Hand-over after the visit to the noodle-shop chain, for the design office.

They want a robot cook that shaves knife-cut noodles from a block of dough straight into the pot, in view of the street. A trained cutter is hard to hire, and the show brings guests in. It must look like a cook in uniform. We plan on 300 a year at a works cost below 900 euros.

**Work.** Up to 200 cuts a minute, noodles 4 to 10 mm wide and about 2 mm thick. A dough block is 300 x 130 mm and weighs up to 5 kg. Stiff dough resists the cutting edge with 15 N. Expect four hours a day, 300 days a year.

**Place.** The pot stands in front, its rim up to 650 mm above the floor. Everything that moves has to stay inside an 800 mm square of floor, and the figure may be 1,650 mm tall. Staff roll it away at night, so we promised about 40 kg. It must not tip on a 10 degree slope, in any working position.

**Abuse.** Cooks lean on things: allow 250 N downward at the outer end of whatever carries the dough. The air is full of flour and steam. Surfaces get wiped with a wet cloth, the uniform is washed, and whatever touches dough must come off for cleaning.

**Supply and safety.** 220 V with earth, from a socket with a 30 mA breaker; 370 W of motors in all. One stop button has to kill every movement, and nothing may restart by itself after a power cut. The cook must be able to load dough with the cutter dead.

The designer's answer:

**What 200 cuts a minute asks for**

Four hours a day at 200 cuts a minute is 48,000 strokes a day, about 14 million a year. The cutting joint therefore gets rolling bearings throughout. The other movements get plain lead screws for their price, though their nuts will wear.

Three movements are needed: a fast cut, a sideways step of one noodle width, and a slow feed of one noodle thickness. I let the forearm swing like a windscreen wiper over a board that slopes 30 degrees toward the pot. A blade on a straight slide would cut evenly, but its rails would lie over the dough in the flour, and it would not look like a cook.

For the sideways step I move the board. Moving the arm would drag its shaft and belt drive along. The blade sits 341 mm from the elbow and swings 35 degrees each way, so its chord is 2 x 341 x sin 35 = 391 mm, some 90 mm more than a 300 mm block.

For the feed, a guided column could lower the whole arm and give even layers. It needs rails and a carriage in the torso, and the cost aim speaks against that. I turn the arm at the shoulder instead, by 20 degrees, or about 120 mm at mid-stroke. The price is uneven thickness: I estimate that a 2 mm layer runs from 1.2 to 2.8 mm. The block is laid as a wedge, thick end toward the pot.

**Driving a slim arm from the box**

A 250 W geared motor is 90 mm square and weighs 3.4 kg. The upper arm is 87 mm wide, and it hangs on the side toward which the machine tips. So the motor lies low in the box, across from the arm, and a toothed belt drives a 20 mm shaft through the shoulder. The 1,500 rpm go through 5:1 and 24 to 36 teeth, which gives 200 rpm and one stroke per turn.

A crank of 23 mm and a rocker of 40 mm give asin(23/40) = 35 degrees each way. A 50 mm rocker would lower the rod force, but the elbow lies 33 mm in from the arm's inner face, and 33 + 50 + 10 = 93 mm reaches outside the arm. Crank and rocker turn in different planes, so the rod has self-aligning ball-bearing ends.

The cut needs 15 N x 0.341 m = 5 N m at the elbow. Reversal needs more. At the stroke's ends the acceleration is 0.575/cos 35 x (20.9 rad/s)² = 307 rad/s², and the 0.5 kg forearm bar alone then takes 5.2 N m. With hand and blade I allow 10 N m, or 10/(0.040 x cos 35) = 305 N in the rod. The motor gives 1.6 N m x 7.5 = 12 N m at the crank before losses.

The elbow runs in two 6202 bearings 40 mm apart. The rod pulls about 26 mm above the upper one, which carries 305 x 66/40 = 503 N, small for a bearing rated near 7.8 kN. The arm is a folded channel of 4.76 mm 5052 aluminium. Its lower bend runs unbroken past the elbow, because the reversing moment enters there.

The blade is 0.61 mm 420 strip, curled to a gouge of 10 mm inside radius, hardened and ground inside. It rises 8 degrees behind its lip, so only the edge cuts.

**Two feeds, one kind of drive**

Both feeds use a 42 mm, 60 W gearmotor, a Tr16 screw and the same fixed bearing unit. With the cutter that makes 250 + 60 + 60 = 370 W.

The lift screw pushes a lever 64 mm long. The torso's rear wall is only 92 mm behind the shaft, so a long lever has no room. Raising against 30 N m takes 30/0.064 = 470 N on the nut. At 30% efficiency and 4 mm lead that is 1.0 N m on the screw, while the motor gives 0.19 x 14 = 2.7 N m before losses. This screw locks itself, so I need no brake. Raising takes about 1.6 s.

The board steps only while the blade is behind the dough, 80 to 90 ms depending on where the block lies. A three-start screw of 12 mm lead, geared 3.7:1, runs at 160 mm/s, so 10 mm takes 63 ms plus some 20 ms of ramp. Carriage, board and dough, about 9.9 kg, need 9.9 x 8 = 79 N, besides what the motor's own rotor takes; the drive gives about 200 N. The whole step of 83 ms has 7 ms to spare at best and is 3 ms short at worst. Travel is 130 mm, on two 16 mm rods with four ball blocks.

**A cook leans on the board**

The 250 N acts 221 mm in front of the riser that carries the board: 55 N m. The riser is a 38.1 x 25.4 x 1.5 mm stainless tube, stressed to about 38 MPa. Two fitted 8 mm bolts, 24 mm apart, set the slope again at each refitting; each takes 55/0.024 = 2,300 N. Below, the front rod pushes up with about 630 N, 42 mm out on the carriage plate. A 3 mm plate would see 630 x 42 mm over a section of 154 mm³, some 170 MPa if its whole width shares the load. That is close to the 205 MPa or so that 304 bears. So the plate is 4.76 mm thick: 378 mm³ and 70 MPa, for 0.3 kg more to step.

**Three hundred a year**

At this number and cost I avoid press tools. The box, torso and brackets are laser-cut and folded: 304 where they are wiped, zinc-plated or painted mild steel inside. The stand is sawn steel angle, two welded frames with bolted legs, on four castors, two braked. Each castor hangs on a 6.35 mm plate welded under the lower frame, which carries it 30 mm farther out than the frame alone could, against tipping. Shafts and spacers are turned. Head and hand are rotationally moulded PVC, whose moulds are cheap. The board is routed plywood with a rim glued across its low end, varnished, and lifts off its pegs. Motors, bearings, screws and switches are bought.

Main-shaft alignment comes from holes reamed in line after the torso frame is welded, not from close welding.

**Flour, water and wires**

All three motors stand still, so no cable crosses a moving joint. The deck has a 30 mm upstand round the torso's opening and a gutter under its seam; a lip and a travelling strip cover the riser's slot. Low-voltage leads rise into the torso in clips.

The stop button cuts the 24 V rail that feeds both feed motors and the coils of the contactor and brake relay. The contactor holds itself in and feeds only the cutter's driver, so after a power cut the cutter waits for the start button, and dough is loaded with it dead. Left to the controller's software, the feeds could start by themselves once the power is back. So a relay on the controller board feeds their motors; its coil hangs on the stop button's rail, it too holds itself in, and it has a white button of its own on the box's right wall.

Assembly goes upward: stand, chassis, board drive, electrics, deck, torso frame with shaft and lift. The cutting motor enters through a hatch in the left wall, and a jack screw tensions the belt. Then come shells, clothes, hood, arm, tray, forearm, board and blade. For service the hood lifts off, once the tray and the slot's strip are off and the arm raised, and stays earthed; the jacket opens on hook-and-loop tape.

**Against the brief**

- 200 cuts a minute: met by the gearing. Steps of 4 mm: met, 45 ms of 80. Steps of 10 mm: missed where the block leaves the blade only 80 ms; the board needs a mark that places the block for 90, or the index a faster drive, and the thin time margin is then to be tested.
- 2 mm thickness: met only along the middle of the block. Will 1.2 to 2.8 mm do, or must the guided column come?
- Block of 300 x 130 mm: met only if it is laid bent along the blade's path. That path bows by 35 mm or more over its length, so a straight block would need at least 165 mm of travel, and there are 130. The switches reverse the board some 4.5 mm before each stop, which leaves 121 mm; with the blade's bite of about 10 mm that only just spans the block. Will the cooks lay it so, or must the travel grow? Five kilograms: met for strength, a fifth of the leaning load and about 50 MPa in the tray even on half its width; only its own tackiness holds the dough on the slope, against 49 x sin 30 + 15 = 40 N down it in the cut and 5 x 8 = 40 N across it in each step, which is to be tested. Should it slide, a 6 mm rim across the board's low end, 4 mm under the lowest cut, stands between it and the hot pot; whether the dough stops there is to be tested too. If not, the board needs pins that end below the lowest cut. 15 N cut: met, 5 x 23/40 = 3 N m at the crank against 12.
- Duty: to be tested; I watch the arm's bend at the elbow, whose fatigue stress must be worked out before release, and the nut of the board's screw, which moves at every stroke.
- Pot: met for height, since the clips at the tray's low end are about 715 mm up and the rim 650. Whether the noodles land in it is to be tested.
- Floor: met, about 610 x 700 mm of the 800 square, with the arm raised, the board at its end and a brake pedal turned outward. Height: met, about 1,465 mm of 1,650. Look: met as drawn, with head, hat, jacket and sleeves.
- 40 kg: missed; my estimate is 47 kg. Can the shops roll that, and the guard besides?
- 10 degrees: met on paper, to be tested. With the castors under the frame I estimate only 9.8, with the arm raised and the board toward it. Their plates set them 30 mm farther out: tan 9.8 + 30/1,465 = 0.193, or 10.9 degrees, even were the centre of mass at hat height.
- 250 N lean: not shown. The riser stands over one pair of blocks, so I count half the carriage plate's width: 630 x 42/189 = 140 MPa of the 205 or so that it bears. But the 3.04 mm tray reaches 160 mm from the saddle to the load: 250 x cos 30 x 160/280 = 124 MPa over its whole width, 247 over half. Before release that share must be worked out, or the saddle lengthened toward the low end.
- Flour, steam and wet cloth: to be tested. Washable uniform and removable board and blade: met, though the head has to be unscrewed before the jacket comes off.
- 220 V and 370 W: met, with earth leads from the inlet to chassis and deck, and from the chassis to the hood; the driver's leakage has yet to be measured against the 30 mA breaker. Stop: met by the circuit; the cutter's run-on, about an eighth of a crank turn, is to be tested. No restart: met by the circuit; contactor and feed relay both drop out with the power, and each waits for its own button.
- 900 euros: not costed. Folded sheet, the turning arm and the shared feed drive serve it.

One weakness stands outside these targets: the blade runs unguarded in reach of a hand. It needs a clear guard on the machine, its switch in series with the stop button; how far a hand reaches in over the pot has to be worked out.

The guard is not in the model that follows. Next:

1. Work out that reach and draw the guard; release waits for it.
2. Work out mass and tipping again with it, and the cost for the first time.
3. Work out the stresses in the tray and in the arm's bend; release waits for them too.
4. Put the three questions to the chain.

design.py (build123d, millimetres) builds the pieces and their assembly, and ends with product, the parts list, where each made piece names the folder of its shop programs. Its other words: bodies: what moves as one, the first standing still; joins: how the copies of a body hold; joints: a tree, each at 0 in the pose drawn; stops: copies that meet at the end of a range; loops: pins that close a linkage; couples: gears, screws, belts and cables; followers: pushed along until they touch; cables: drawn only; order: each copy with the way it comes from, and how far; show: about six seconds of the product at work; along: threaded on before the wire is fixed; slings: cloth or cord fast to two bodies; carries: the load of its use; yearly: how many are made in a year; spec: the ratings, loads, sizes and flows of such a product; drives: what moves each axis; tools: tool points with their payload; unit: two parts of one bought reducer or screw. Part 1 of 5:

FILE: design.py
"""Noodle-shaving cook robot: a dressed stainless torso whose forearm shaves dough off a sloping board."""

import functools
from bisect import bisect
from itertools import accumulate
from math import acos, atan2, cos, degrees, exp, hypot, pi, radians, sin, sqrt, tan

from build123d import *


# ---------------------------------------------------------------- stock
INCH = 25.4
SKIN_T, COVER_T, SADDLE_T, SHEET_T, TRAY_T, PLATE_T = 0.76, 0.91, 2.28, 2.66, 3.04, 4.76  # sheet gauges
CLOTH_T = 1
CLEAR = {3: 3.4, 4: 4.5, 5: 5.5, 6: 6.6, 8: 9}  # clearance holes for metric screws
PITCH = {3: 0.5, 4: 0.7, 5: 0.8, 6: 1, 8: 1.25, 10: 1.5}
TAP_RUNOUT = 2.5  # pitches of drilled hole under a blind thread
TAPPING_PILOT, TAPPING_CLEAR = 2.8, 4  # for 3.5 mm tapping screws
CLINCH_HOLE = {3: 4.2, 4: 5.4, 5: 6.4}  # for self-clinching standoffs and nuts; a stud's hole is its thread's size
SETTING = 3  # a slot that sets a switch or the strip is so much longer than wide
SPACER_EDGE, LEAD_IN = 0.3, 0.5  # chamfers
DOWEL_D, DOWEL_L, DOWEL_OUT, DOWEL_DRILLED = 4, 10, 4, 8  # ISO 2338 m6; from a blind hole it stands so far out
DOWEL_PRESS, DOWEL_SLIP = DOWEL_D - 0.03, DOWEL_D + 0.1  # its reamed hole, and the drilled hole of the piece that it locates
RISER_BOLT, UNIT_BOLT, SHOULDER_PLAY = (8, 45, 6), (10, 12, 8), 0.03  # fitted screws after ISO 7379, f9 in reamed holes: shoulder, its length, thread

# ---------------------------------------------------------------- stand
ANGLE, ANGLE_T, ROOT_R = 1.375 * INCH, 3, 5  # whatever lies in an angle keeps clear of its rolled root fillet, which is left off
STAND_W, STAND_D = 400, 450
CASTOR_H, OUTRIGGER_L, OUTRIGGER_T = 68, 66, 6.35  # each castor hangs on a plate that reaches past the frame
BOTTOM_Z, TOP_Z = CASTOR_H + OUTRIGGER_T, 645  # undersides of the two frames
LEG_L = TOP_Z - BOTTOM_Z - ANGLE
LEG_BOLT_END, LEG_BOLT_HEEL = 28, 20  # a leg's holes, from its ends and from its heel
STUB_W, STUB_T, LOWER_STUB_L, UPPER_STUB_L = 35, TRAY_T, 83, 2 * LEG_BOLT_END
CASTOR_X, CASTOR_Y = 201, 174  # 30 farther out than the frame alone could hold them, against tipping
CASTOR_HOLE_X, CASTOR_HOLE_Y, CASTOR_PLATE_T = 18, 30, 2
WHEEL_D, WHEEL_W, TRAIL, WHEEL_SEAM = 50, 24, 18, 0.6
PEDAL_RIVET_X, PEDAL_RIVET_D = 42, 9
DRAIN_D, DRAIN_HEEL, DRAIN_XS = 9, 9, (-110, 0, 110)  # in each rail of the top frame, under the box's skirt

# ---------------------------------------------------------------- drive box
BOX_W, BOX_D, BOX_TOP = 390, 440, 783
CHASSIS_Z = TOP_Z + ANGLE_T
FLOOR_Z = CHASSIS_Z + SHEET_T
CHASSIS_W, CHASSIS_D, CHASSIS_H, CHASSIS_LIP = BOX_W - 2 * COVER_T, 436, 56, 18  # the lips at front and rear stand behind the skirt
CHASSIS_BOLT_X, CHASSIS_BOLT_Y = 140, 202
FLOOR_DRAIN_D, FLOOR_DRAINS = 6, [(x, y) for x in (-140, 15, 60, 135) for y in (-150, -40)]  # under the riser's slot, and in front of the electrics
BOX_SCREW_Z, BOX_SCREW_YS = 694, (-150, 10, 42, 198)
SEAM_Y, SEAM_GAP, SEAM_FLANGE = 44, 0.5, 13  # the hood lifts off in front of the deck that the torso stands on
GUTTER_W, GUTTER_H, GUTTER_Z = 20, 14.5, 766  # under the seam
GUTTER_Y = SEAM_Y + 2 * COVER_T - GUTTER_W  # its front face
SEAM_LAP = 20  # the chassis rises behind both side seams, so far to each side of them
DECK_OPENING_X, DECK_OPENING, UPSTAND_H = -47, (156, 153), 30  # for the torso frame, belt and cables
HATCH_Z, HATCH_OPENING, HATCH_SIZE, HATCH_SCREWS = 727, (96, 94), (128, 107), [(y, z) for y in (-56, 56) for z in (-41, 41)]  # in the left wall, for the cutting motor
HATCH_ROOM = 4  # the stand's rail is notched so far clear of the hatch
RAIL_NOTCH_L, RAIL_NOTCH_Z = HATCH_SIZE[0] + 2 * HATCH_ROOM, HATCH_Z - HATCH_SIZE[1] / 2 - HATCH_ROOM - TOP_Z
GASKET_T, GASKET_SQUEEZE = 1, 0.15

# ---------------------------------------------------------------- dough board
SLOPE = 30
BOARD_L, BOARD_W, BOARD_T, BOARD_R = 450, 182, 9, 450
BOARD_TIP_X = -86  # the two tips of the hollow edge
RIM_W, RIM_H = 8, 6  # across the board's low end; the lowest cut passes 10 over the board
BOARD_AT = Location((0, -160, 839), (SLOPE, 0, 0))  # on the board's face; y up the slope
CLIP_W, CLIP_FOOT, CLIP_XS = 36, 20, (21, 162)  # clips' middles, from the tips
SADDLE_YS, SADDLE_H, SADDLE_TOE = (-55, 145), 45, 14  # the channel under the tray
PEG_YS, PEG_D, PEG_DEPTH = (-40, 60, 130), 9.5, 5.5  # screw heads that locate the board

# ---------------------------------------------------------------- board index
INDEX_Y, INDEX_RANGE, INDEX_LEAD, INDEX_RATIO = -125, (-25, 105), 12, 3.7
ROD_D, ROD_L, ROD_X, ROD_PITCH, ROD_Z = 16, 270, -92, 110, 700
BLOCK_L, BLOCK_W, BLOCK_H, BLOCK_HOLES, BLOCK_PITCH = 44, 50, 38, (34, 36), 50  # SC16UU
CARRIAGE_X, CARRIAGE_L, CARRIAGE_W, CARRIAGE_T = -8, 100, 166, PLATE_T  # so thick for a cook who leans on the board
CARRIAGE_Z = ROD_Z + BLOCK_H / 2
NUT_TAB_X, NUT_TAB_W, CAM_TAB_Y, CAM_Y = 58, 64, 91, 72  # from the carriage's middle
CAM_FLAT, CAM_RAMP, CAM_RISE, CAM_LEAD = 14, 5, 3, 4  # the cam passes each switch's roller, so far before the hard stop
RISER_X, RISER_W, RISER_D, RISER_WALL, RISER_TOP = 18, 1.5 * INCH, INCH, 1.5, 839.5  # its top is sawn to the board's slope
RISER_BOLT_ZS, RISER_SLEEVE_HOLE = (805, 829), 12  # two fitted bolts fix the slope: they bear 180 N m without friction, and give it again at each refitting
RISER_SLEEVE = (RISER_BOLT[0], RISER_SLEEVE_HOLE - 0.1, RISER_W)  # the bolts clamp through these
SADDLE_PLAY = 0.6  # the folded saddle slips over the stock tube by hand, and the nuts draw its cheeks in
SADDLE_W = RISER_W + SADDLE_PLAY + 2 * SADDLE_T
SLOT_X = RISER_X + sum(INDEX_RANGE) / 2
SLOT_L, SLOT_W, LIP_W = 174, 29, 8
STRIP_L, STRIP_W, STRIP_T = 320, 50, 1
BRACKET_W, BRACKET_FOOT, BRACKET_H, BRACKET_DOWEL_Y, ROD_HOLE = 150, 31, 66, 38, 8.2
INDEX_CHANNEL_W, INDEX_CHANNEL_HOLES = 56, ((-20, -27), (20, -27), (-20, -45), (20, -45))
STOP_RING = (ROD_D + 0.04, 28, 12)  # DIN 705
INDEX_SUPPORT_X = -13  # the face that the fixed support bears on

# ---------------------------------------------------------------- feed drives, alike on lift and index
FEED_AXIS, FEED_LEG, FEED_SPAN, FEED_T = 36, 60, 64, PLATE_T  # channel: axis over its back, legs, outside width, thickness
FEED_MOTOR_PCD, FEED_PILOT_D, FEED_SHAFT_D, FEED_SHAFT_L = 35, 25, 8, 20  # 42 mm planetary gearhead
SUPPORT_PCD, SUPPORT_PILOT_D, SUPPORT_FLANGE_T, JOURNAL_D = 42, 34, 10, 10  # FK10 support unit
COUPLING_D, COUPLING_L, COUPLING_Z = 25, 30, -57
COUPLING_SCREW_ZS = (6, COUPLING_L - 6)
FEED_NUT = (16, 22, 42, 6, 30, 32)  # thread, body, flange, flange thickness, length, bolt circle; ISO 2904 Tr16 of pitch 4, whose 11.5 root leaves the journal whole
INDEX_GEAR_L, LIFT_GEAR_L = 32, 43  # gearheads of one stage and of two
TAIL_HOLES, TAIL_T = 37, 4  # KFL08 flange unit
TAIL_JOURNAL_L, TAIL_GAP = 12, 1.5  # the index screw's end in it, and its running gap to the bracket
SWITCH_HOLES, SWITCH_T, SWITCH_REACH, ROLLER_D = ((-11.1, -5.15), (11.1, 5.15)), 10.3, 17, 4.8  # V-155 microswitch with roller lever
ROLLER_X = SWITCH_HOLES[1][0] - 20.1  # the roller stands 20.1 from the hole at its lever's hinge, toward the tabs
SWITCH_STRIP_W, SWITCH_STRIP_T = 10, TRAY_T  # one tapped strip for both its screws, so that one key sets it
SWITCH_TRAVEL, SWITCH_PRESS = 2.4, 1.9  # its roller: in all, and at the end of an axis; it switches by 1.6

# ---------------------------------------------------------------- torso
TORSO_X, TORSO_Y = -56, 134
TORSO_W, TORSO_H = 268, 400
TORSO_D, TORSO_R = 156, 60
TORSO_AT = Location((TORSO_X, TORSO_Y, BOX_TOP))
SIDE_FLANGE, SIDE_FOOT, REAR_COVER_H = 18, 40, 300
SIDE_SCREW_ZS, SIDE_TOP_SCREW_Z, SIDE_FOOT_YS = (20, 150, 290), 320, {-1: (-55, 0), 1: (-28, 28)}
LEFT_SHOULDER = (16, 76, 150, 280)  # depth, width, height, height of its middle
POST_W, POST_D, POST_WALL, POST_TOP = 2 * INCH, INCH, 1.2, 1135  # the frame inside the torso
POST_YS = (TORSO_Y - 59, TORSO_Y + 59)
FOOT_XS, FOOT_D, FOOT_T = (-118, 28), 149, 6.35
POST_FOOT = FLOOR_Z + FOOT_T
FOOT_SCREWS = [(x, TORSO_Y + y) for x in (-108, -28) for y in (-30, 30)]
FOOT_DOWELS = [(-108, TORSO_Y), (10, TORSO_Y + 56)]
BEARING_PLATE_ZS = (1055, 1158)
NECK_POST_D, NECK_TAP_L = 0.5 * INCH, 14

# ---------------------------------------------------------------- shoulder and cutting drive
SHOULDER_Y, SHOULDER_Z = 120, 1108
ARM_X = -199  # the arm's inner face, and the hub's outer end
SHOULDER_AT = Location((ARM_X, SHOULDER_Y, SHOULDER_Z), (0, 90, 0))  # z along the main shaft, into the torso
SHAFT_D, SHAFT_ENDS, SHAFT_COLLAR_D, SHAFT_COLLAR_L, SHAFT_TAP_L, CENTRE_DS = 20, (-22, 210), 25, 11, 18, (10, 5)
HUB_D, HUB_L, HUB_PCD, HUB_SCREWS, HUB_TAP_L = 62, 62, 52, 6, 13
HUB_BEARING = (20, 42, 12, 27)  # 6004: bore, outside, width, inner ring
SEAT_GRIP, SEAT_PLAY, BEARING_FLOAT = 0.02, 0.02, 0.5  # of two bearings one is located in an M7 seat; the other slides in a G7 seat, clear of its shoulder
HUB_SEATS = ((HUB_BEARING[1] + SEAT_PLAY, HUB_BEARING[2] + 2 * BEARING_FLOAT), (HUB_BEARING[1] - SEAT_GRIP, HUB_BEARING[2]))  # diameter and depth, at the arm and at the lever
HUB_SPACER = (20.5, 25, HUB_L - 2 * HUB_BEARING[2] - BEARING_FLOAT)
HUB_ROOM = 3  # all round, where it passes the torso's wall
HUB_LIP_D = 37  # the shoulders, and the holes in the plates that retain the bearings
UNIT_HOLES, UNIT_T, UNIT_L, UNIT_SCREW_Z = 71, 8, 23, 19.5  # KFL004 flange unit; fitted screws locate both units on holes that are reamed in line after welding, and their own cored holes are reamed from those
UNIT_Z = HUB_L + SHAFT_COLLAR_L  # along the shaft: collar, unit, plate, posts, plate, unit, vane, pulley
FRAME_X = ARM_X + UNIT_Z + UNIT_L + PLATE_T + POST_W / 2
VANE_Z = UNIT_Z + 2 * (UNIT_L + PLATE_T) + POST_W
PULLEY_Z, PULLEY_L = VANE_Z + SHEET_T, 28
PULLEY_TEETH, BELT_PITCH, BELT_W, BELT_L = (36, 24), 5, 15, 880  # HTD 5M; both pulleys are overhung, so the belt slips off
MOTOR_FRAME, MOTOR_HOLES, MOTOR_OFFSET, MOTOR_SHAFT_D, MOTOR_RATIO = 90, 73.5, 18, 15, 5  # 90 mm gearhead, bolt circle 104
BELT_CENTRES = (BELT_L - sum(PULLEY_TEETH) * BELT_PITCH / 2) / 2 - 0.12  # less the rise of the slanting runs
MOTOR_FACE_X, MOTOR_Z = 25, SHOULDER_Z - BELT_CENTRES - MOTOR_OFFSET  # low in the box and across from the arm, against tipping
MOTOR_PLATE_W, MOTOR_SLOT, MOTOR_LIFT = 100, (-3, 7), 2  # its slots tension and slacken the belt; lifted, it slides out through the hatch
MOTOR_FLANGE_L, PULLEY_WAY = 76, 48  # gearhead and motor flange, which four screws pass; the gap that the pulley passes
SLIDE_T, SLIDE_BEND, SLIDE_Z, SLIDE_FOOT, JACK_AT = 6.35, 8, 664, (32, 36), (-3, SHOULDER_Y)  # a screw under the chassis draws the motor's slide down by its foot
CRANK_R, CRANK_D, CRANK_T, CRANK_BOSS_D, CRANK_BOSS_L = 23, 66, 14, 34, 7
CRANK_SPACER = (8.2, 12, 10)  # bore, outside, length, as for all spacers
CRANK_RING = (*HUB_SPACER[:2], 2.5)  # between the boss and the bearing's inner ring
CRANK_Z = BEARING_FLOAT - CRANK_RING[2]
CRANK_FACE = CRANK_Z - CRANK_BOSS_L - CRANK_T
KEYWAY_DEPTH, KEYSEAT_EXTRA = 2.8, 0.5  # in the hub; in the shaft, beyond half the key
CRANK_KEY, PULLEY_KEY, MOTOR_KEY = (6, 18, -11), (6, 28, round(VANE_Z + 14.2, 1)), (5, 25, 18)  # DIN 6885: width, length, middle
SENSOR_R, VANE_R = 42, 48

# ---------------------------------------------------------------- lift
LIFT_RANGE, LIFT_LEAD, LIFT_RATIO, LEVER_L = 20, 4, 14, 64
LIFT_Y, LIFT_SUPPORT_Z, LIFT_CHANNEL_END = SHOULDER_Y + LEVER_L, 1058, -185
LIFT_SWITCH_X, LIFT_OVERRUN = -117, 0.4  # the face that the switches lie on; a hard stop comes before a switch's travel ends
FORK_GAP, FORK_BOSS, FORK_SLOT_W, FORK_SLOT_L = 45.5, 30, 8.05, 15  # the slots are milled: their play is 0.3 at the blade
FORK_SPACER = (CLEAR[5], 12, FORK_GAP)
FORK_TIP = LEVER_L + 13
LIFT_X = ARM_X + HUB_L - FORK_GAP / 2
LIFT_STROKE = 2 * LEVER_L * tan(radians(LIFT_RANGE / 2))
TRUNNION_Z = SHOULDER_Z + LIFT_STROKE / 2
TRUNNION, TRUNNION_BORE, TRUNNION_PIN_D, PIN_GRIP = (FORK_GAP - 2, 1.25 * INCH, 0.75 * INCH), 22.5, 8, 0.03  # it floats 1 each way in the fork

# ---------------------------------------------------------------- arm
ARM_W, ARM_L, ARM_H = 87, 350, 100
ARM_T, ARM_BEND, ARM_END, ARM_LIP, ARM_SCREW_YS = PLATE_T, 1.5 * PLATE_T, 396, 28, (-40, -200, -375)
ARM_AT = Location((ARM_X, SHOULDER_Y, SHOULDER_Z), (SLOPE, 0, 0))  # y up the arm, z square to the board
ELBOW_X = -33
ELBOW_AT = ARM_AT * Pos(ELBOW_X, -ARM_L, -ARM_H / 2)  # under the arm's floor
SWING = 18  # the forearm stands so far forward of mid-stroke
FOREARM_AT = ELBOW_AT * Rot(0, 0, -SWING)
ELBOW_BEARING = (15, 35, 11, 21.4)  # 6202
ELBOW_SPAN, HOUSING_D, HOUSING_PCD, HOUSING_LIP_D, HOUSING_TAP_L = 40, 52, 43.5, 30, 11
ELBOW_HOLE_D, HOUSING_STEP = 25, (20.5, 3.5)  # the arm's floor round the shaft; a step in the housing's foot, from its axis and high, clears the arm's bend
ELBOW_STACK = ELBOW_SPAN + ELBOW_BEARING[2]
ELBOW_SEATS = ((ELBOW_BEARING[1] - SEAT_GRIP, ELBOW_BEARING[2]), (ELBOW_BEARING[1] + SEAT_PLAY, ELBOW_BEARING[2] + BEARING_FLOAT))  # lower and upper
ROCKER_R, ROCKER_T, ROCKER_SQUARE, SQUARE_PLAY, SLOT_PLAY = 40, 7.94, 11, 0.03, 0.1
ELBOW_SPACER, ROCKER_COLLAR, ROCKER_SPACER = (15.5, 20, ELBOW_SPAN - ELBOW_BEARING[2]), (15.5, 20, 4), (8.2, 12, 3)
ROCKER_Z = ARM_T + ELBOW_STACK + ROCKER_COLLAR[2]
ELBOW_SQUARE_ZS, ELBOW_RELIEF = (ROCKER_Z - 0.5, ROCKER_Z + ROCKER_T - 0.5), (7.7, 2.5)
ELBOW_HEAD_D, ELBOW_HEAD_ZS, ELBOW_NECK_D, ELBOW_THREAD_D, ELBOW_THREAD_L, ELBOW_TAP_L, ELBOW_CENTRE_D = 41, (-20, -6), 20, 10, 16, 10, 4
FOREARM_SCREW_XS = (-14.5, 0, 14.5)  # their friction holds 26 N m against the 10 of the reversing stroke
BALL_D, BALL_W, EYE_D, EYE_W, LINK_CENTRES, LINK_D, LINK_SETBACK, LINK_TAP_L = 16, 12, 24, 9, 352, 0.5 * INCH, 27, 20  # M8 rod ends and their rod
BAR_W, BAR_H, BAR_ENDS, BAR_TOP, BLADE_SCREW_X = 0.75 * INCH, 0.375 * INCH, (-22, 329), -13.5, 320
BLADE_T, BLADE_YS, BLADE_R, BLADE_DROP, BLADE_HEEL, BLADE_BEVEL, BLADE_LAND = 0.61, (-13, -BAR_W / 2, 18), 10, 19.5, 10.5, 2, 0.15
BLADE_CLEARANCE = 8  # degrees: the gouge rises behind its lip, so that only the edge cuts and its back rides over the dough on the return
WRIST_X, HAND_WALL = 180, 2
HAND_FLOOR, HAND_SCREW_XS, WRIST_HOLE = 2.2, (18, 40), (5, 17, 22)  # the hole's y, z and diameter
ELASTIC = 0.2  # an elastic hem is drawn so far into what it grips
WRIST_YS, CUFF_X, CUFF_L, CUFF_H, CUFF_CORNER = (-22, 32), WRIST_X + 2, 23, 47, 12
CUFF_W = WRIST_YS[1] - WRIST_YS[0] + 0.4

# ---------------------------------------------------------------- head and clothes
HEAD_AT = TORSO_AT * Pos(0, 0, TORSO_H)
HEAD_WALL, NECK_R, NECK_PLUG_R, HEAD_H = 2, 47, 45, 242
HAT_AT = HEAD_AT * Location((0, -18.7, 118.5), (-32, 0, 0))
BAND_W, BAND_D, BAND_H, BAND_NOTCH = 148.4, 166, 64, (56, 29)
JACKET_HEM, JACKET_EASE, NECKBAND_H, ARMHOLE_R = 30, 3.5, 25, 35
PLACKET_W, BUTTON_D, BUTTON_ZS = 22, 16, (372, 254, 136)
SLEEVE_EASE, SLEEVE_L, SLEEVE_CORNER, SLEEVE_INNER_X = 3, 262, 7, 1.5
TAPE_W, TAPE_T = 20, 1.2  # hook-and-loop tape, both halves
OVERSLEEVE_X, OVERSLEEVE_SKEW = -32, -10

# ---------------------------------------------------------------- electrics on the chassis and box
SUPPLY_AT, SUPPLY_SIZE, SUPPLY_BODY_L, SUPPLY_EAR_T, SUPPLY_HOLES = (112, 700), (140, 63, 32), 116, 2, ((-64.5, 0), (64.5, 0))  # x and z on the rear wall
DRIVER_AT, DRIVER_HOLES = (107, 10), ((-76, 0), (76, 0))
CONTACTOR_AT, CONTACTOR_HOLES = (-20, 4), ((-32, 0), (32, 0))
PCB_AT, PCB_SIZE, PCB_T, PCB_RISE = (-123, 6), (120, 72), 1.6, 12
PCB_HOLES = [(x, y) for x in (-55, 0, 55) for y in (-31, 31)]
SOCKETS = {"24 V": (-52, 14), "feeds": (-53, 2), "stop": (-53, -10), "index motor": (-40, -29), "index encoder": (-25, -29), "index limits": (-11, -29), "driver": (17, -29), "contactor": (41, -29), "start": (55, -16),
           "lift motor": (-40, 29), "lift encoder": (-27, 29), "lift limits": (-13, 29), "stroke": (12, 29), "keypad": (32, 29)}  # on the controller board; no plug fits another's socket
EARTH_AT, DECK_EARTH_AT, HOOD_EARTH_AT, LUG_T = (0, 44), (64, 766), (-8, 752), 0.8  # studs on the floor, the rear wall and the left wall
LOOP_D, LOOP_T, LOOP_REACH, MAINS_LOOP_Z, HARNESS_LOOP_ZS = 16, 1.2, 16, 716, (815, 985)  # nylon P-clips on the front post
KEYPAD_AT, KEYPAD_SIZE, KEYPAD_HOLES, KEYPAD_SOCKET = (142, 112), (80, 110), (70, 100), (0, -38)
KEYPAD_Z, PANEL_HOLE_D = BOX_TOP + GASKET_T - GASKET_SQUEEZE, 16.2
STOP_AT, START_AT = (170, 196), (126, 196)  # the stop stands in the free corner, away from blade and board, where two walls bear a slap
FEED_BUTTON_AT = (150, 740)  # y and z on the right wall
INLET_AT, INLET_CUTOUT, INLET_HOLES = (-18, 748), (48, 28), 40  # x and z on the rear wall; IEC 60320 C14 entry module
INLET_DEPTH, BOOT_L, BOOT_WALL = 24, 35, 1.5

UP = (Align.CENTER, Align.CENTER, Align.MIN)
DOWN = (Align.CENTER, Align.CENTER, Align.MAX)
CUT = Mode.SUBTRACT


# ================================================================ sketches and bodies that several pieces share
def grid(across, along):
    """The four corners of a centred hole pattern."""
    return [(i * across / 2, j * along / 2) for i in (-1, 1) for j in (-1, 1)]


def bolt_circle(d, count=4, start=45):
    return [(d / 2 * cos(radians(start + 360 * k / count)), d / 2 * sin(radians(start + 360 * k / count))) for k in range(count)]


def shifted(points, by):
    return [(x + by[0], y + by[1]) for x, y in points]


def outline(corners, plane=Plane.XY):
    """A sketch through corners (a, b) or (a, b, radius)."""
    area = sum(p[0] * q[1] - p[1] * q[0] for p, q in zip(corners, [*corners[1:], corners[0]]))
    with BuildSketch(plane) as sketch:
        Polygon(*[c[:2] for c in (corners if area > 0 else corners[::-1])], align=None)
        for a, b, radius in (c for c in corners if len(c) > 2):
            fillet(sketch.vertices().sort_by_distance((a, b, 0))[0], radius)
    return sketch.sketch


def folded(path, t, plane, radii=None):
    """The section of a folded sheet: path is one face, and the metal lies to its left. Inside radii are t unless given."""
    points = [Vector(*p) for p in path]
    normals = [Vector(-(b - a).Y, (b - a).X).normalized() for a, b in zip(points, points[1:])]
    near, far = [path[0]], [tuple(points[0] + normals[0] * t)[:2]]
    for p, m, n, r in zip(points[1:], normals, normals[1:], radii or [t] * len(path)):
        left = m.cross(n).Z > 0
        near.append((p.X, p.Y, r + t * left))
        far.append((*tuple(p + (m + n) * (t / (1 + m.dot(n))))[:2], r + t * (not left)))
    return outline([*near, path[-1], tuple(points[-1] + normals[-1] * t)[:2], *far[::-1]], plane)


def circles(points, d, plane=Plane.XY):
    """A sketch of equal holes."""
    with BuildSketch(plane) as sketch:
        with Locations(*points):
            Circle(d / 2)
    return sketch.sketch


def setting_slots(points, d, turn, plane=Plane.XY):
    """A sketch of equal slots for screws that set something."""
    with BuildSketch(plane) as sketch:
        with Locations(*points):
            SlotCenterToCenter(SETTING, d, rotation=turn)
    return sketch.sketch


def turned(profile):
    """The half section (radius, z) of a turned piece, to revolve about Z."""
    return outline(profile, Plane.XZ)


def sleeve_profile(bore, d, length, edge=SPACER_EDGE):
    r, big = bore / 2, d / 2
    return turned([(r + edge, 0), (big - edge, 0), (big, edge), (big, length - edge), (big - edge, length), (r + edge, length), (r, length - edge), (r, edge)])


def core_drill(d):
    return round(d - PITCH[d] + 0.01, 1)


def tapped_hole(d, depth, mouth=0):
    """A blind thread going down from z = 0, with the drill's run-out and point, and a centre's cone if it has a mouth."""
    r, core, drilled = d / 2, core_drill(d) / 2, depth + TAP_RUNOUT * PITCH[d]
    entry = [(mouth / 2, 0), (r, (r - mouth / 2) * sqrt(3))] if mouth else [(r, 0)]
    with BuildPart() as hole:
        revolve(turned([(0, 0), *entry, (r, -depth), (core, -depth), (core, -drilled), (0, -drilled - 0.6 * core)]), Axis.Z)
    return hole.part


def dowel_hole():
    """A blind hole going down from z = 0, reamed for a dowel."""
    r = DOWEL_PRESS / 2
    with BuildPart() as hole:
        revolve(turned([(0, 0), (r, 0), (r, -DOWEL_DRILLED), (0, -DOWEL_DRILLED - 0.6 * r)]), Axis.Z)
    return hole.part


def bell(u):
    return exp(-u * u)


def ramp(u):
    u = min(max(u, 0), 1)
    return u * u * (3 - 2 * u)


def row_at(rows, station):
    """The sizes at a station, on curves that pass through the rows and never overshoot them."""
    k = min(max(bisect([r[0] for r in rows], station) - 1, 0), len(rows) - 2)
    rate = lambda i, c: (rows[i + 1][c] - rows[i][c]) / (rows[i + 1][0] - rows[i][0])

    def slope(i, c):
        p, q = rate(max(i - 1, 0), c), rate(min(i, len(rows) - 2), c)
        return 2 * p * q / (p + q) if p * q > 0 else 0

    h = rows[k + 1][0] - rows[k][0]
    t = (station - rows[k][0]) / h
    return [(1 + 2 * t) * (1 - t) ** 2 * rows[k][c] + t * (1 - t) ** 2 * h * slope(k, c) + t * t * (3 - 2 * t) * rows[k + 1][c] + t * t * (t - 1) * h * slope(k + 1, c) for c in range(1, len(rows[0]))]


def stations(rows, count):
    """Stations at even steps over the surface, so that they crowd where an end closes."""
    fine = [rows[0][0] + (rows[-1][0] - rows[0][0]) * k / 600 for k in range(601)]
    sizes = [row_at(rows, s) for s in fine]
    run = [0, *accumulate(hypot(fine[1] - fine[0], max(abs(u - v) for u, v in zip(a[:4], b[:4]))) for a, b in zip(sizes, sizes[1:]))]
    spots = [(min(bisect(run, s := run[-1] * k / (count - 1)), 600) - 1, s) for k in range(count)]
    return [fine[i] + (fine[1] - fine[0]) * (s - run[i]) / (run[i + 1] - run[i]) for i, s in spots]


def rounded_ring(a0, a1, b0, b1, radius, count):
    """Points (a, b, normal a, normal b) at even steps round a rounded rectangle, from the middle of its b0 side."""
    r = min(radius, (a1 - a0) / 2, (b1 - b0) / 2)
    wide, high, arc = a1 - a0 - 2 * r, b1 - b0 - 2 * r, r * pi / 2
    centres = [(a1 - r, b0 + r), (a1 - r, b1 - r), (a0 + r, b1 - r), (a0 + r, b0 + r)]
    whole, ring = 2 * wide + 2 * high + 4 * arc, []
    for k in range(count):
        s, side = (wide / 2 + whole * k / count) % whole, 0
        while side < 3 and s > (wide, high)[side % 2] + arc:
            s, side = s - (wide, high)[side % 2] - arc, side + 1
        s -= (wide, high)[side % 2]
        turn = (side - 1) * pi / 2 + max(s, 0) / r
        ring.append((centres[side][0] + r * cos(turn) - min(s, 0) * sin(turn), centres[side][1] + r * sin(turn) + min(s, 0) * cos(turn), cos(turn), sin(turn)))
    return ring


def lofted(rings, offset=0):
    """A smooth solid through closed rings of points, grown by offset along its normals. The two end rings are flat."""
    rings = [[Vector(*p) for p in ring] for ring in rings]
    count, last = len(rings[0]), len(rings) - 1
    if offset:
        middle = lambda ring: sum(ring, Vector()) / count
        facing = lambda ring: sum(((p - middle(ring)).cross(q - middle(ring)) for p, q in zip(ring[:1] + ring[2::3], ring[1::3])), Vector()).normalized()
        way = 1 if facing(rings[last // 2]).dot(middle(rings[last // 2 + 1]) - middle(rings[last // 2 - 1])) > 0 else -1
        grown = []
        for i, ring in enumerate(rings):
            normals = [(ring[(j + 1) % count] - ring[j - 1]).cross(rings[min(i + 1, last)][j] - rings[max(i - 1, 0)][j]).normalized() * way for j in range(count)]
            if i in (0, last):
                out = facing(ring) * (way if i else -way)
                normals = [(n - out * n.dot(out)) / (1 + max(n.dot(out), 0)) + out for n in normals]
            grown.append([p + n * offset for p, n in zip(ring, normals)])
        rings = grown
    return Solid.make_loft([Wire([Edge.make_spline(ring, periodic=True, parameters=list(range(count + 1)))]) for ring in rings])


# ================================================================ where things sit
def along(point, direction, x_dir=None):
    """A place whose z points that way."""
    return Plane(point, x_dir=x_dir, z_dir=direction).location


def on(frame, points, z=0, down=False):
    """Places at points of a frame, at height z."""
    return [frame * Pos(x, y, z) * Rot(180 * down, 0, 0) for x, y in points]


def holes_of(frame, points):
    return [tuple((frame * Pos(x, y)).position)[:2] for x, y in points]


WORLD, FLIP = Location(), Rot(180, 0, 0)
REAR_WALL = Plane.XZ.offset(-BOX_D / 2)
CORNERS = [(-1, -1), (1, -1), (-1, 1), (1, 1)]
CASTORS = [Pos(i * CASTOR_X, j * CASTOR_Y, CASTOR_H) for i, j in CORNERS]
SWIVELS = [place * Rot(0, 0, turn) for place, turn in zip(CASTORS, (-90, -90, -5, -4))]
WHEEL_AT = Location((TRAIL, 0, WHEEL_D / 2 - CASTOR_H), (90, 0, 0))
CASTOR_HOLES = [(i * (CASTOR_X + a * CASTOR_HOLE_X), j * (CASTOR_Y + b * CASTOR_HOLE_Y)) for i, j in CORNERS for a, b in CORNERS]
LEG_BOLT_ZS = (BOTTOM_Z + ANGLE + LEG_BOLT_END, TOP_Z - LEG_BOLT_END)
LEG_BOLTS = [along((i * STAND_W / 2, j * (STAND_D / 2 - LEG_BOLT_HEEL), z), (i, 0, 0)) for z in LEG_BOLT_ZS for i, j in CORNERS]
CHASSIS_BOLTS = grid(2 * CHASSIS_BOLT_X, 2 * CHASSIS_BOLT_Y)
FLOOR_STUDS = [*shifted(DRIVER_HOLES, DRIVER_AT), *shifted(CONTACTOR_HOLES, CONTACTOR_AT)]
HATCH_AT = along((BOX_W / 2 - GASKET_SQUEEZE, SHOULDER_Y, HATCH_Z), (1, 0, 0), (0, 1, 0))  # under its gasket
SUPPLY = along((SUPPLY_AT[0], BOX_D / 2 - COVER_T, SUPPLY_AT[1]), (0, -1, 0), (1, 0, 0))
FEED_BUTTON = along((-BOX_W / 2, *FEED_BUTTON_AT), (-1, 0, 0))

INDEX_AT = along((INDEX_SUPPORT_X, INDEX_Y, FLOOR_Z + FEED_AXIS), (1, 0, 0), (0, 1, 0))
LIFT_AT = Pos(LIFT_X, LIFT_Y, LIFT_SUPPORT_Z)
FEEDS = (INDEX_AT, LIFT_AT)
ROTORS = [place * Rot(0, 0, 90) for place in FEEDS]  # x toward the channel's open side
FEED_MOTOR_HOLES, SUPPORT_HOLES = bolt_circle(FEED_MOTOR_PCD, start=0), bolt_circle(SUPPORT_PCD)
CARRIAGE_AT = Pos(CARRIAGE_X, INDEX_Y, CARRIAGE_Z)
BLOCKS = grid(BLOCK_PITCH, ROD_PITCH)
BLOCK_SCREWS = [hole for block in BLOCKS for hole in shifted(grid(*BLOCK_HOLES), block)]
INDEX_NUT_AT = INDEX_AT * Pos(0, 0, CARRIAGE_X + NUT_TAB_X - INDEX_SUPPORT_X)
INDEX_SCREW_L = ROD_X + ROD_L - INDEX_SUPPORT_X - TAIL_GAP
TAIL_AT = INDEX_AT * Pos(0, 0, ROD_X + ROD_L - INDEX_SUPPORT_X) * Rot(180, 0, 0) * Rot(0, 0, -90)
BRACKETS = (Pos(ROD_X, INDEX_Y, FLOOR_Z), Pos(ROD_X + ROD_L + SHEET_T, INDEX_Y, FLOOR_Z))
BRACKET_HOLES = [(9 - BRACKET_FOOT, side * ROD_PITCH / 2) for side in (-1, 1)]
BRACKET_NUTS = [hole for place in BRACKETS for hole in holes_of(place, BRACKET_HOLES)]
BRACKET_DOWELS = [(x, BRACKET_DOWEL_Y * y / abs(y)) for x, y in BRACKET_HOLES]
CHASSIS_DOWELS = [*FOOT_DOWELS, *(hole for place in BRACKETS for hole in holes_of(place, BRACKET_DOWELS))]
INDEX_FOOT_SCREWS = [*BRACKET_NUTS, *((INDEX_SUPPORT_X + z, INDEX_Y + x) for x, z in INDEX_CHANNEL_HOLES)]
STOP_RINGS = [along((CARRIAGE_X + end + side * (BLOCK_PITCH + BLOCK_L) / 2, INDEX_Y - ROD_PITCH / 2, ROD_Z), (side, 0, 0), (0, 0, 1)) for end, side in zip(INDEX_RANGE, (-1, 1))]
INDEX_SWITCHES = [Pos(CARRIAGE_X + end + side * (CAM_FLAT / 2 - CAM_LEAD), INDEX_Y + CAM_Y - SWITCH_REACH + SWITCH_PRESS, FLOOR_Z) * Pos(-ROLLER_X, 0) for end, side in zip(INDEX_RANGE, (-1, 1))]
RISER_FOOT = CARRIAGE_Z + CARRIAGE_T
STRIP_AT = Pos(RISER_X, INDEX_Y, BOX_TOP + SHEET_T + 0.3)
STRIP_SCREW_Z = 11
RISER_BOLTS = [tuple((BOARD_AT.inverse() * Pos(0, INDEX_Y, z)).position)[1:] for z in RISER_BOLT_ZS]  # along the slope, and under the board's face
SADDLE_TOP = -BOARD_T - TRAY_T
CLIPS = [BOARD_AT * Pos(BOARD_TIP_X + x, side * BOARD_L / 2, SADDLE_TOP) * Rot(0, 0, 90 - 90 * side) for side in (-1, 1) for x in CLIP_XS]

SIDE_SCREW_X = TORSO_W / 2 - 10
SIDE_FOOT_X = TORSO_W / 2 - SIDE_FOOT + 8  # far enough from the wall for a driver's handle
SIDE_FEET = [(side * SIDE_FOOT_X, y) for side, ys in SIDE_FOOT_YS.items() for y in ys]
BEARING_PLATES = [along((x, SHOULDER_Y, SHOULDER_Z), (1, 0, 0), (0, 1, 0)) for x in (FRAME_X - POST_W / 2 - PLATE_T, FRAME_X + POST_W / 2)]
UNITS = [BEARING_PLATES[0] * Rot(0, 180, 0), BEARING_PLATES[1] * Pos(0, 0, PLATE_T)]
UNIT_SCREWS = [(0, side * UNIT_HOLES / 2) for side in (-1, 1)]
NECK_POST_L = BOX_TOP + TORSO_H + HEAD_H - HEAD_WALL - 0.1 - BEARING_PLATE_ZS[1] - PLATE_T  # up to the skull
MOTOR_AT = along((MOTOR_FACE_X, SHOULDER_Y, MOTOR_Z), (-1, 0, 0), (0, 0, 1))
MOTOR_SHAFT_AT = MOTOR_AT * Pos(MOTOR_OFFSET, 0)
MOTOR_PULLEY_AT = MOTOR_SHAFT_AT * Pos(0, 0, MOTOR_FACE_X - ARM_X - PULLEY_Z - PULLEY_L + BELT_W + 4) * FLIP
SWITCH_PLATE_AT = along((LIFT_SWITCH_X, LIFT_Y, LIFT_SUPPORT_Z), (1, 0, 0), (0, 1, 0))
LIFT_SWITCHES = [along((LIFT_SWITCH_X - SWITCH_T, LIFT_Y, z + side * (TRUNNION_PIN_D / 2 + SWITCH_REACH - SWITCH_PRESS)), (1, 0, 0), (0, -side, 0)) * Pos(-ROLLER_X, 0)
                 for z, side in ((TRUNNION_Z, 1), (TRUNNION_Z - LIFT_STROKE, -1))]  # both rollers stand in the striker pin's way
SWITCHES, PRESSED = INDEX_SWITCHES + LIFT_SWITCHES, (0, 0, SWITCH_PRESS, 0)  # the arm stands at its lowest cut
ROLLERS = [switch * Pos(ROLLER_X, SWITCH_REACH - pressed, SWITCH_T / 2) for switch, pressed in zip(SWITCHES, PRESSED)]
LIFT_SWITCH_HOLES = [hole for place in LIFT_SWITCHES for hole in holes_of(SWITCH_PLATE_AT.inverse() * place, SWITCH_HOLES)]
INDEX_SWITCH_HOLES = [hole for place in INDEX_SWITCHES for hole in holes_of(place, SWITCH_HOLES)]
TRUNNION_AT = Pos(LIFT_X, LIFT_Y, TRUNNION_Z)
LIFT_NUT_AT = TRUNNION_AT * Pos(0, 0, TRUNNION[2] / 2)
LIFT_SCREW_L = round(LIFT_NUT_AT.position.Z + FEED_NUT[3] + LIFT_OVERRUN - LIFT_SUPPORT_Z, 1)
STOP_SLEEVE = (FEED_NUT[0] + 0.5, FEED_NUT[1], round(LIFT_NUT_AT.position.Z + FEED_NUT[3] - FEED_NUT[4] - LIFT_STROKE - LIFT_OVERRUN - LIFT_SUPPORT_Z - SUPPORT_FLANGE_T, 1))
HUB_AT = SHOULDER_AT * Rot(0, 0, SLOPE)
LEVER_AT = SHOULDER_AT * Pos(0, 0, HUB_L) * Rot(0, 0, LIFT_RANGE / 2)
HUB_HOLES = bolt_circle(HUB_PCD, HUB_SCREWS, 0)
HUB_DOWELS, HOUSING_DOWELS = bolt_circle(HUB_PCD, 2, 180 / HUB_SCREWS), bolt_circle(HOUSING_PCD, 2, 90)
FORK_HOLES = [(side * FORK_BOSS, FORK_BOSS) for side in (-1, 1)]
ARM_LIP_X, ARM_TOE_X = 7 - ARM_LIP, 9 - ARM_W  # the rows of cover screws

# The crank stands where the rod reaches the rocker.
CRANK_BALL_Z = CRANK_FACE - CRANK_SPACER[2] - BALL_W / 2
ROCKER_BALL_AT = FOREARM_AT * Pos(-ROCKER_R, 0, ROCKER_Z + ROCKER_T + ROCKER_SPACER[2] + BALL_W / 2)
REACH = (SHOULDER_AT.inverse() * ROCKER_BALL_AT).position - Vector(0, 0, CRANK_BALL_Z)
CRANK_ANGLE = degrees(atan2(REACH.Y, REACH.X) + acos((REACH.length**2 + CRANK_R**2 - LINK_CENTRES**2) / (2 * CRANK_R * hypot(REACH.X, REACH.Y))))
CRANK_AT = SHOULDER_AT * Rot(0, 0, CRANK_ANGLE)
KEYED_AT = CRANK_AT * Rot(0, 0, 180)  # x toward the keys
CRANK_BALL_AT = CRANK_AT * Pos(CRANK_R, 0, CRANK_BALL_Z)
LINK_WAY = (ROCKER_BALL_AT.position - CRANK_BALL_AT.position).normalized()
ROD_ENDS = [along(ball.position, Plane(ball).z_dir - LINK_WAY * LINK_WAY.dot(Plane(ball).z_dir), LINK_WAY * way) for ball, way in ((CRANK_BALL_AT, 1), (ROCKER_BALL_AT, -1))]
LINK_L = LINK_CENTRES - 2 * LINK_SETBACK


# ================================================================ stand
def angle_section(plane):
    return outline([(0, 0), (ANGLE, 0), (ANGLE, ANGLE_T), (ANGLE_T, ANGLE_T), (ANGLE_T, ANGLE), (0, ANGLE)], plane)


def rail(length, holes=(), d=0):
    """A mitred frame rail along X; its heel is the frame's lower outside edge."""
    with BuildPart() as part:
        extrude(angle_section(Plane.YZ), length / 2, both=True)
        extrude(outline([(-length / 2, 0), (length / 2, 0), (0, length / 2)]), ANGLE, mode=Mode.INTERSECT)
        if holes:
            extrude(circles(holes, d), ANGLE_T, mode=CUT)
    return part.part


def make_lower_end_rail():
    return rail(STAND_W)


def make_lower_side_rail():
    return rail(STAND_D)


def make_outrigger():
    """Welded under the lower frame; about its castor's middle, with X outward."""
    with BuildPart() as outrigger:
        with BuildSketch():
            with Locations((CASTOR_HOLE_X + 7 - OUTRIGGER_L / 2, 0)):
                RectangleRounded(OUTRIGGER_L, 2 * CASTOR_HOLE_Y + 14, 7)
            add(circles(grid(2 * CASTOR_HOLE_X, 2 * CASTOR_HOLE_Y), 5), mode=CUT)  # M5
        extrude(amount=OUTRIGGER_T)
    return outrigger.part


def drained(upper_rail):
    with BuildPart() as part:
        add(upper_rail)
        extrude(circles([(x, DRAIN_HEEL) for x in DRAIN_XS], DRAIN_D), ANGLE_T, mode=CUT)
    return part.part


def make_upper_end_rail():
    return drained(rail(STAND_W, [(side * CHASSIS_BOLT_X, STAND_D / 2 - CHASSIS_BOLT_Y) for side in (-1, 1)], CLEAR[8]))


def make_upper_side_rail():
    return drained(rail(STAND_D))


def make_hatch_rail():
    """The top frame's left rail."""
    with BuildPart() as part:
        add(make_upper_side_rail())
        with Locations((SHOULDER_Y, 0, RAIL_NOTCH_Z)):
            Box(RAIL_NOTCH_L, ANGLE, ANGLE, align=UP, mode=CUT)  # the hatch goes straight on from the side
    return part.part


def make_leg():
    with BuildPart() as leg:
        extrude(angle_section(Plane.XY), LEG_L / 2, both=True)
        extrude(circles([(LEG_BOLT_HEEL, side * (LEG_L / 2 - LEG_BOLT_END)) for side in (-1, 1)], CLEAR[6], Plane.YZ), ANGLE_T, mode=CUT)
    return leg.part


def stub_section():
    """Folded, so that its round heel clears the root fillet of the leg that it nests in."""
    return folded([(0, STUB_W), (0, 0), (STUB_W, 0)], STUB_T, Plane.XY)


def make_upper_stub():
    with BuildPart() as stub:
        extrude(stub_section(), UPPER_STUB_L / 2, both=True)
        extrude(circles([(LEG_BOLT_HEEL - ANGLE_T, 0)], CLEAR[6], Plane.YZ), STUB_T, mode=CUT)
    return stub.part


def make_lower_stub():
    hole = [(LEG_BOLT_HEEL - ANGLE_T, ANGLE - ANGLE_T - ROOT_R + LEG_BOLT_END)]
    with BuildPart() as stub:
        extrude(stub_section(), LOWER_STUB_L, dir=(0, 0, 1))
        extrude(circles(hole, CLEAR[6], Plane.YZ), STUB_T, mode=CUT)
        extrude(circles(hole, CLEAR[6], Plane.XZ), -STUB_T, mode=CUT)  # so that one stub suits every corner
    return stub.part

# ================================================================ drive box
def make_chassis():
    half, end, bend = CHASSIS_W / 2, CHASSIS_D / 2, 2 * SHEET_T
    sill, seat = RAIL_NOTCH_Z - ANGLE_T + HATCH_ROOM, GUTTER_Z - CHASSIS_Z  # both walls are alike: the cutting motor passes over the sill, and the gutter lies on the seat
    front, rear, gap_end, wall_end = GUTTER_Y - SEAM_LAP, GUTTER_Y + SEAM_LAP, SHOULDER_Y + HATCH_SIZE[0] / 2, end - bend
    wall = [(-wall_end, bend), (wall_end, bend), (wall_end, CHASSIS_H, 3), (gap_end, CHASSIS_H, 3), (gap_end, sill, 3), (gap_end - HATCH_SIZE[0], sill, 3), (gap_end - HATCH_SIZE[0], CHASSIS_H, 3), (rear, CHASSIS_H, 3),
            (rear, seat, 3), (GUTTER_Y, seat), (GUTTER_Y, seat + GUTTER_H, 1), (front, seat + GUTTER_H, 3), (front, CHASSIS_H, 3), (-wall_end, CHASSIS_H, 3)]
    holes = {
        CLEAR[8]: CHASSIS_BOLTS,
        CLEAR[6]: [*FOOT_SCREWS, JACK_AT],
        CLEAR[5]: INDEX_FOOT_SCREWS,
        CLEAR[4]: [EARTH_AT],
        4: FLOOR_STUDS,
        FLOOR_DRAIN_D: FLOOR_DRAINS,
        DOWEL_PRESS: CHASSIS_DOWELS,
        CLINCH_HOLE[3]: shifted(PCB_HOLES, PCB_AT),
    }
    with BuildPart() as chassis:
        for across, length, plane in ((half, end, Plane.XZ), (end, half, Plane.YZ)):
            extrude(folded([(-across, CHASSIS_LIP), (-across, 0), (across, 0), (across, CHASSIS_LIP)], SHEET_T, plane), length - bend, both=True)
        for x in (-half, half - SHEET_T):
            extrude(outline(wall, Plane.YZ.offset(x)), SHEET_T)
        for d, points in holes.items():
            extrude(circles(points, d), SHEET_T, mode=CUT)
        extrude(setting_slots(INDEX_SWITCH_HOLES, CLEAR[3], 90), SHEET_T, mode=CUT)
        extrude(circles([(y, BOX_SCREW_Z - CHASSIS_Z) for y in BOX_SCREW_YS], CLINCH_HOLE[4], Plane.YZ), half, both=True, mode=CUT)
        with BuildSketch():  # cooling air comes in under it
            with Locations((110, SHOULDER_Y)), GridLocations(16, 0, 7, 1):
                SlotOverall(60, 5, rotation=90)
        extrude(amount=SHEET_T, mode=CUT)
    return chassis.part


def pan(width, depth, height, t):
    """A lid at z = 0 with four walls folded down; the corners close to a weld gap."""
    with BuildPart() as part:
        for size, length, plane in ((width, depth, Plane.XZ), (depth, width, Plane.YZ)):
            extrude(folded([(size / 2, -height), (size / 2, 0), (-size / 2, 0), (-size / 2, -height)], t, plane), length / 2 - 2 * t, both=True)
        with Locations((0, 0, -height)):
            with GridLocations(0, depth - t, 1, 2):
                Box(width, t, height - 2 * t - 1.5, align=UP)
            with GridLocations(width - t, 0, 2, 1):
                Box(t, depth - 2 * t - 0.4, height - 2 * t - 1.5, align=UP)
    return part.part


def box_pan():
    """Hood and deck in one; the skirt ends above the root fillet of the stand's rails."""
    with BuildPart() as part:
        add(pan(BOX_W, BOX_D, BOX_TOP - CHASSIS_Z - ROOT_R, COVER_T))
        extrude(circles([(y, BOX_SCREW_Z - BOX_TOP) for y in BOX_SCREW_YS], CLEAR[4] + 0.5, Plane.YZ), BOX_W, both=True, mode=CUT)
    return part.part


def make_box_hood():
    edge, bend, wall_end = SEAM_Y - SEAM_GAP, 2 * COVER_T, GUTTER_Y - SEAM_GAP
    with BuildPart() as hood:
        add(box_pan())
        split(bisect_by=Plane.XZ.offset(-wall_end))
        extrude(folded([(edge, -SEAM_FLANGE), (edge, 0), (wall_end, 0)], COVER_T, Plane.YZ), BOX_W / 2 - bend, both=True)  # turned down into the gutter
        with BuildSketch():
            with Locations((SLOT_X, INDEX_Y)):
                RectangleRounded(SLOT_L, SLOT_W, 2)
        extrude(amount=-COVER_T, mode=CUT)
        extrude(circles([(HOOD_EARTH_AT[0], HOOD_EARTH_AT[1] - BOX_TOP)], CLEAR[4], Plane.YZ), BOX_W, mode=CUT)
    return hood.part


def make_box_deck():
    bend, hatch = 2 * COVER_T, (SHOULDER_Y, HATCH_Z - BOX_TOP)
    with BuildPart() as deck:
        add(box_pan())
        extrude(outline([(GUTTER_Y, -BOX_TOP), (BOX_D, -BOX_TOP), (BOX_D, 0), (SEAM_Y + bend, 0), (SEAM_Y + bend, GUTTER_Z - BOX_TOP), (GUTTER_Y, GUTTER_Z - BOX_TOP)], Plane.YZ), BOX_W, both=True, mode=Mode.INTERSECT)
        extrude(folded([(SEAM_Y + SEAM_FLANGE, 0), (SEAM_Y, 0), (SEAM_Y, -SEAM_FLANGE)], COVER_T, Plane.YZ), BOX_W / 2 - bend, both=True)  # turned down into the gutter
        with BuildSketch():
            with Locations((DECK_OPENING_X, TORSO_Y)):
                RectangleRounded(*DECK_OPENING, bend)
            add(circles(shifted(SIDE_FEET, (TORSO_X, TORSO_Y)), TAPPING_PILOT))
            add(circles(shifted(grid(*KEYPAD_HOLES), KEYPAD_AT), CLEAR[3]))
            add(circles([STOP_AT, START_AT, *shifted([KEYPAD_SOCKET], KEYPAD_AT)], PANEL_HOLE_D))
        extrude(amount=-COVER_T, mode=CUT)
        with BuildSketch(REAR_WALL):
            with Locations((INLET_AT[0], INLET_AT[1] - BOX_TOP)):
                RectangleRounded(*INLET_CUTOUT, 1)
                with GridLocations(0, INLET_HOLES, 1, 2):
                    Circle(CLEAR[3] / 2)
            with Locations(*shifted([DECK_EARTH_AT, *shifted(SUPPLY_HOLES, SUPPLY_AT)], (0, -BOX_TOP))):
                Circle(CLEAR[4] / 2)
            with Locations((-120, INLET_AT[1] - BOX_TOP - 8)), GridLocations(12, 0, 9, 1):
                SlotOverall(50, 4, rotation=90)  # vents, where nothing electric lies
        extrude(amount=COVER_T, mode=CUT)
        with BuildSketch(Plane.YZ.offset(BOX_W / 2)):
            with Locations(hatch):
                RectangleRounded(*HATCH_OPENING, 3)
            with Locations(*shifted(HATCH_SCREWS, hatch)):
                Circle(TAPPING_PILOT / 2)
        extrude(amount=-COVER_T, mode=CUT)
        extrude(circles([(FEED_BUTTON_AT[0], FEED_BUTTON_AT[1] - BOX_TOP)], PANEL_HOLE_D, Plane.YZ.offset(-BOX_W / 2)), COVER_T, mode=CUT)
    return deck.part


def make_gutter():  # catches what runs through the seam, and lets it out at both side walls
    with BuildPart() as gutter:
        extrude(folded([(0, GUTTER_H), (0, 0), (GUTTER_W, 0), (GUTTER_W, GUTTER_H)], COVER_T, Plane.YZ), BOX_W / 2, both=True)
    return gutter.part


def make_upstand():  # half of the wall that keeps water out of the deck's opening
    x, y = DECK_OPENING[0] / 2, DECK_OPENING[1] / 2
    with BuildPart() as upstand:
        extrude(folded([(0, -y), (x, -y), (x, y), (0, y)], COVER_T, Plane.XY), UPSTAND_H + COVER_T, dir=(0, 0, 1))
    return upstand.part


def hatch_outline():
    with BuildSketch() as sketch:
        RectangleRounded(*HATCH_SIZE, 4)
        add(circles(HATCH_SCREWS, TAPPING_CLEAR), mode=CUT)
    return sketch.sketch


def make_hatch():
    with BuildPart() as hatch:
        extrude(hatch_outline(), SKIN_T)
    return hatch.part


def make_hatch_gasket():
    with BuildPart() as gasket:
        extrude(hatch_outline(), GASKET_T)
        with BuildSketch():
            RectangleRounded(*HATCH_OPENING, 3)
        extrude(amount=GASKET_T, mode=CUT)
    return gasket.part


def make_keypad_gasket():  # seals the deck round the keypad's lead and its screws
    with BuildPart() as gasket:
        with BuildSketch():
            RectangleRounded(*KEYPAD_SIZE, 4)
            RectangleRounded(*KEYPAD_HOLES, 16, mode=CUT)
            add(circles(grid(*KEYPAD_HOLES), CLEAR[3]), mode=CUT)
        extrude(amount=GASKET_T)
    return gasket.part


def make_slot_lip():  # keeps flour and water out of the slot
    with BuildPart() as lip:
        with BuildSketch():
            RectangleRounded(SLOT_L + 2 * LIP_W, SLOT_W + 2 * LIP_W, 5)
            RectangleRounded(SLOT_L, SLOT_W, 2, mode=CUT)
        extrude(amount=SHEET_T)
    return lip.part


def make_slot_strip():  # travels with the riser and covers the slot; soft and round-ended, since it runs out over the side
    face, tab = -RISER_D / 2, 18
    with BuildPart() as strip:
        with BuildSketch():
            SlotOverall(STRIP_L, STRIP_W)
            Rectangle(RISER_W + 0.6, RISER_D + 0.6, mode=CUT)
            with Locations((0, face)):
                Rectangle(tab + 3, 12, mode=CUT)
        extrude(amount=STRIP_T)
        extrude(folded([(face - 7, 0), (face, 0), (face, STRIP_SCREW_Z + 7.5)], STRIP_T, Plane.YZ, [3 * STRIP_T]), tab / 2, both=True)
        extrude(setting_slots([(0, STRIP_SCREW_Z)], TAPPING_CLEAR, 90, Plane.XZ), RISER_D, mode=CUT)
    return strip.part


# ================================================================ board index
def feed_channel(x0, x1, back_holes=()):
    """Carries a feed screw's support on one leg and its motor on the other; the screw lies along Z."""
    toe = FEED_LEG - FEED_AXIS
    with BuildPart() as channel:
        extrude(folded([(toe, 0), (-FEED_AXIS, 0), (-FEED_AXIS, -FEED_SPAN), (toe, -FEED_SPAN)], FEED_T, Plane.YZ.offset(x0)), x1 - x0)
        for points, d in (([(0, 0)], SUPPORT_PILOT_D + 0.3), (FEED_MOTOR_HOLES, 6), (SUPPORT_HOLES, 4)):  # the notches pass a driver to the motor's screws
            extrude(circles(points, d), -FEED_T, mode=CUT)
        for points, d in (([(0, 0)], FEED_PILOT_D + 0.3), (FEED_MOTOR_HOLES, CLEAR[4])):
            extrude(circles(points, d, Plane.XY.offset(-FEED_SPAN)), FEED_T, mode=CUT)
        if back_holes:
            extrude(circles(back_holes, 5, Plane.XZ.offset(FEED_AXIS)), -FEED_T, mode=CUT)
    return channel.part


def make_index_channel():
    return feed_channel(-INDEX_CHANNEL_W / 2, INDEX_CHANNEL_W / 2, INDEX_CHANNEL_HOLES)


def make_lift_channel():
    return feed_channel(LIFT_CHANNEL_END - LIFT_X, BEARING_PLATES[0].position.X - LIFT_X)


def rod_bracket():
    with BuildPart() as bracket:
        extrude(folded([(-BRACKET_FOOT, 0), (0, 0), (0, BRACKET_H)], SHEET_T, Plane.XZ), BRACKET_W / 2, both=True)
        extrude(circles(BRACKET_HOLES, CLINCH_HOLE[5]), SHEET_T, mode=CUT)
        extrude(circles(BRACKET_DOWELS, DOWEL_SLIP), SHEET_T, mode=CUT)
        extrude(circles([(side * ROD_PITCH / 2, ROD_Z - FLOOR_Z) for side in (-1, 1)], ROD_HOLE, Plane.YZ), -SHEET_T, mode=CUT)
    return bracket.part


def make_motor_end_bracket():
    with BuildPart() as bracket:
        add(rod_bracket())
        Box(30, 48, 2 * (FEED_AXIS + 23), mode=CUT)  # the motor passes
    return bracket.part


def make_tail_end_bracket():
    with BuildPart() as bracket:
        add(rod_bracket())
        extrude(circles([(side * TAIL_HOLES / 2, FEED_AXIS) for side in (-1, 1)], CLEAR[4], Plane.YZ), -SHEET_T, mode=CUT)
    return bracket.part
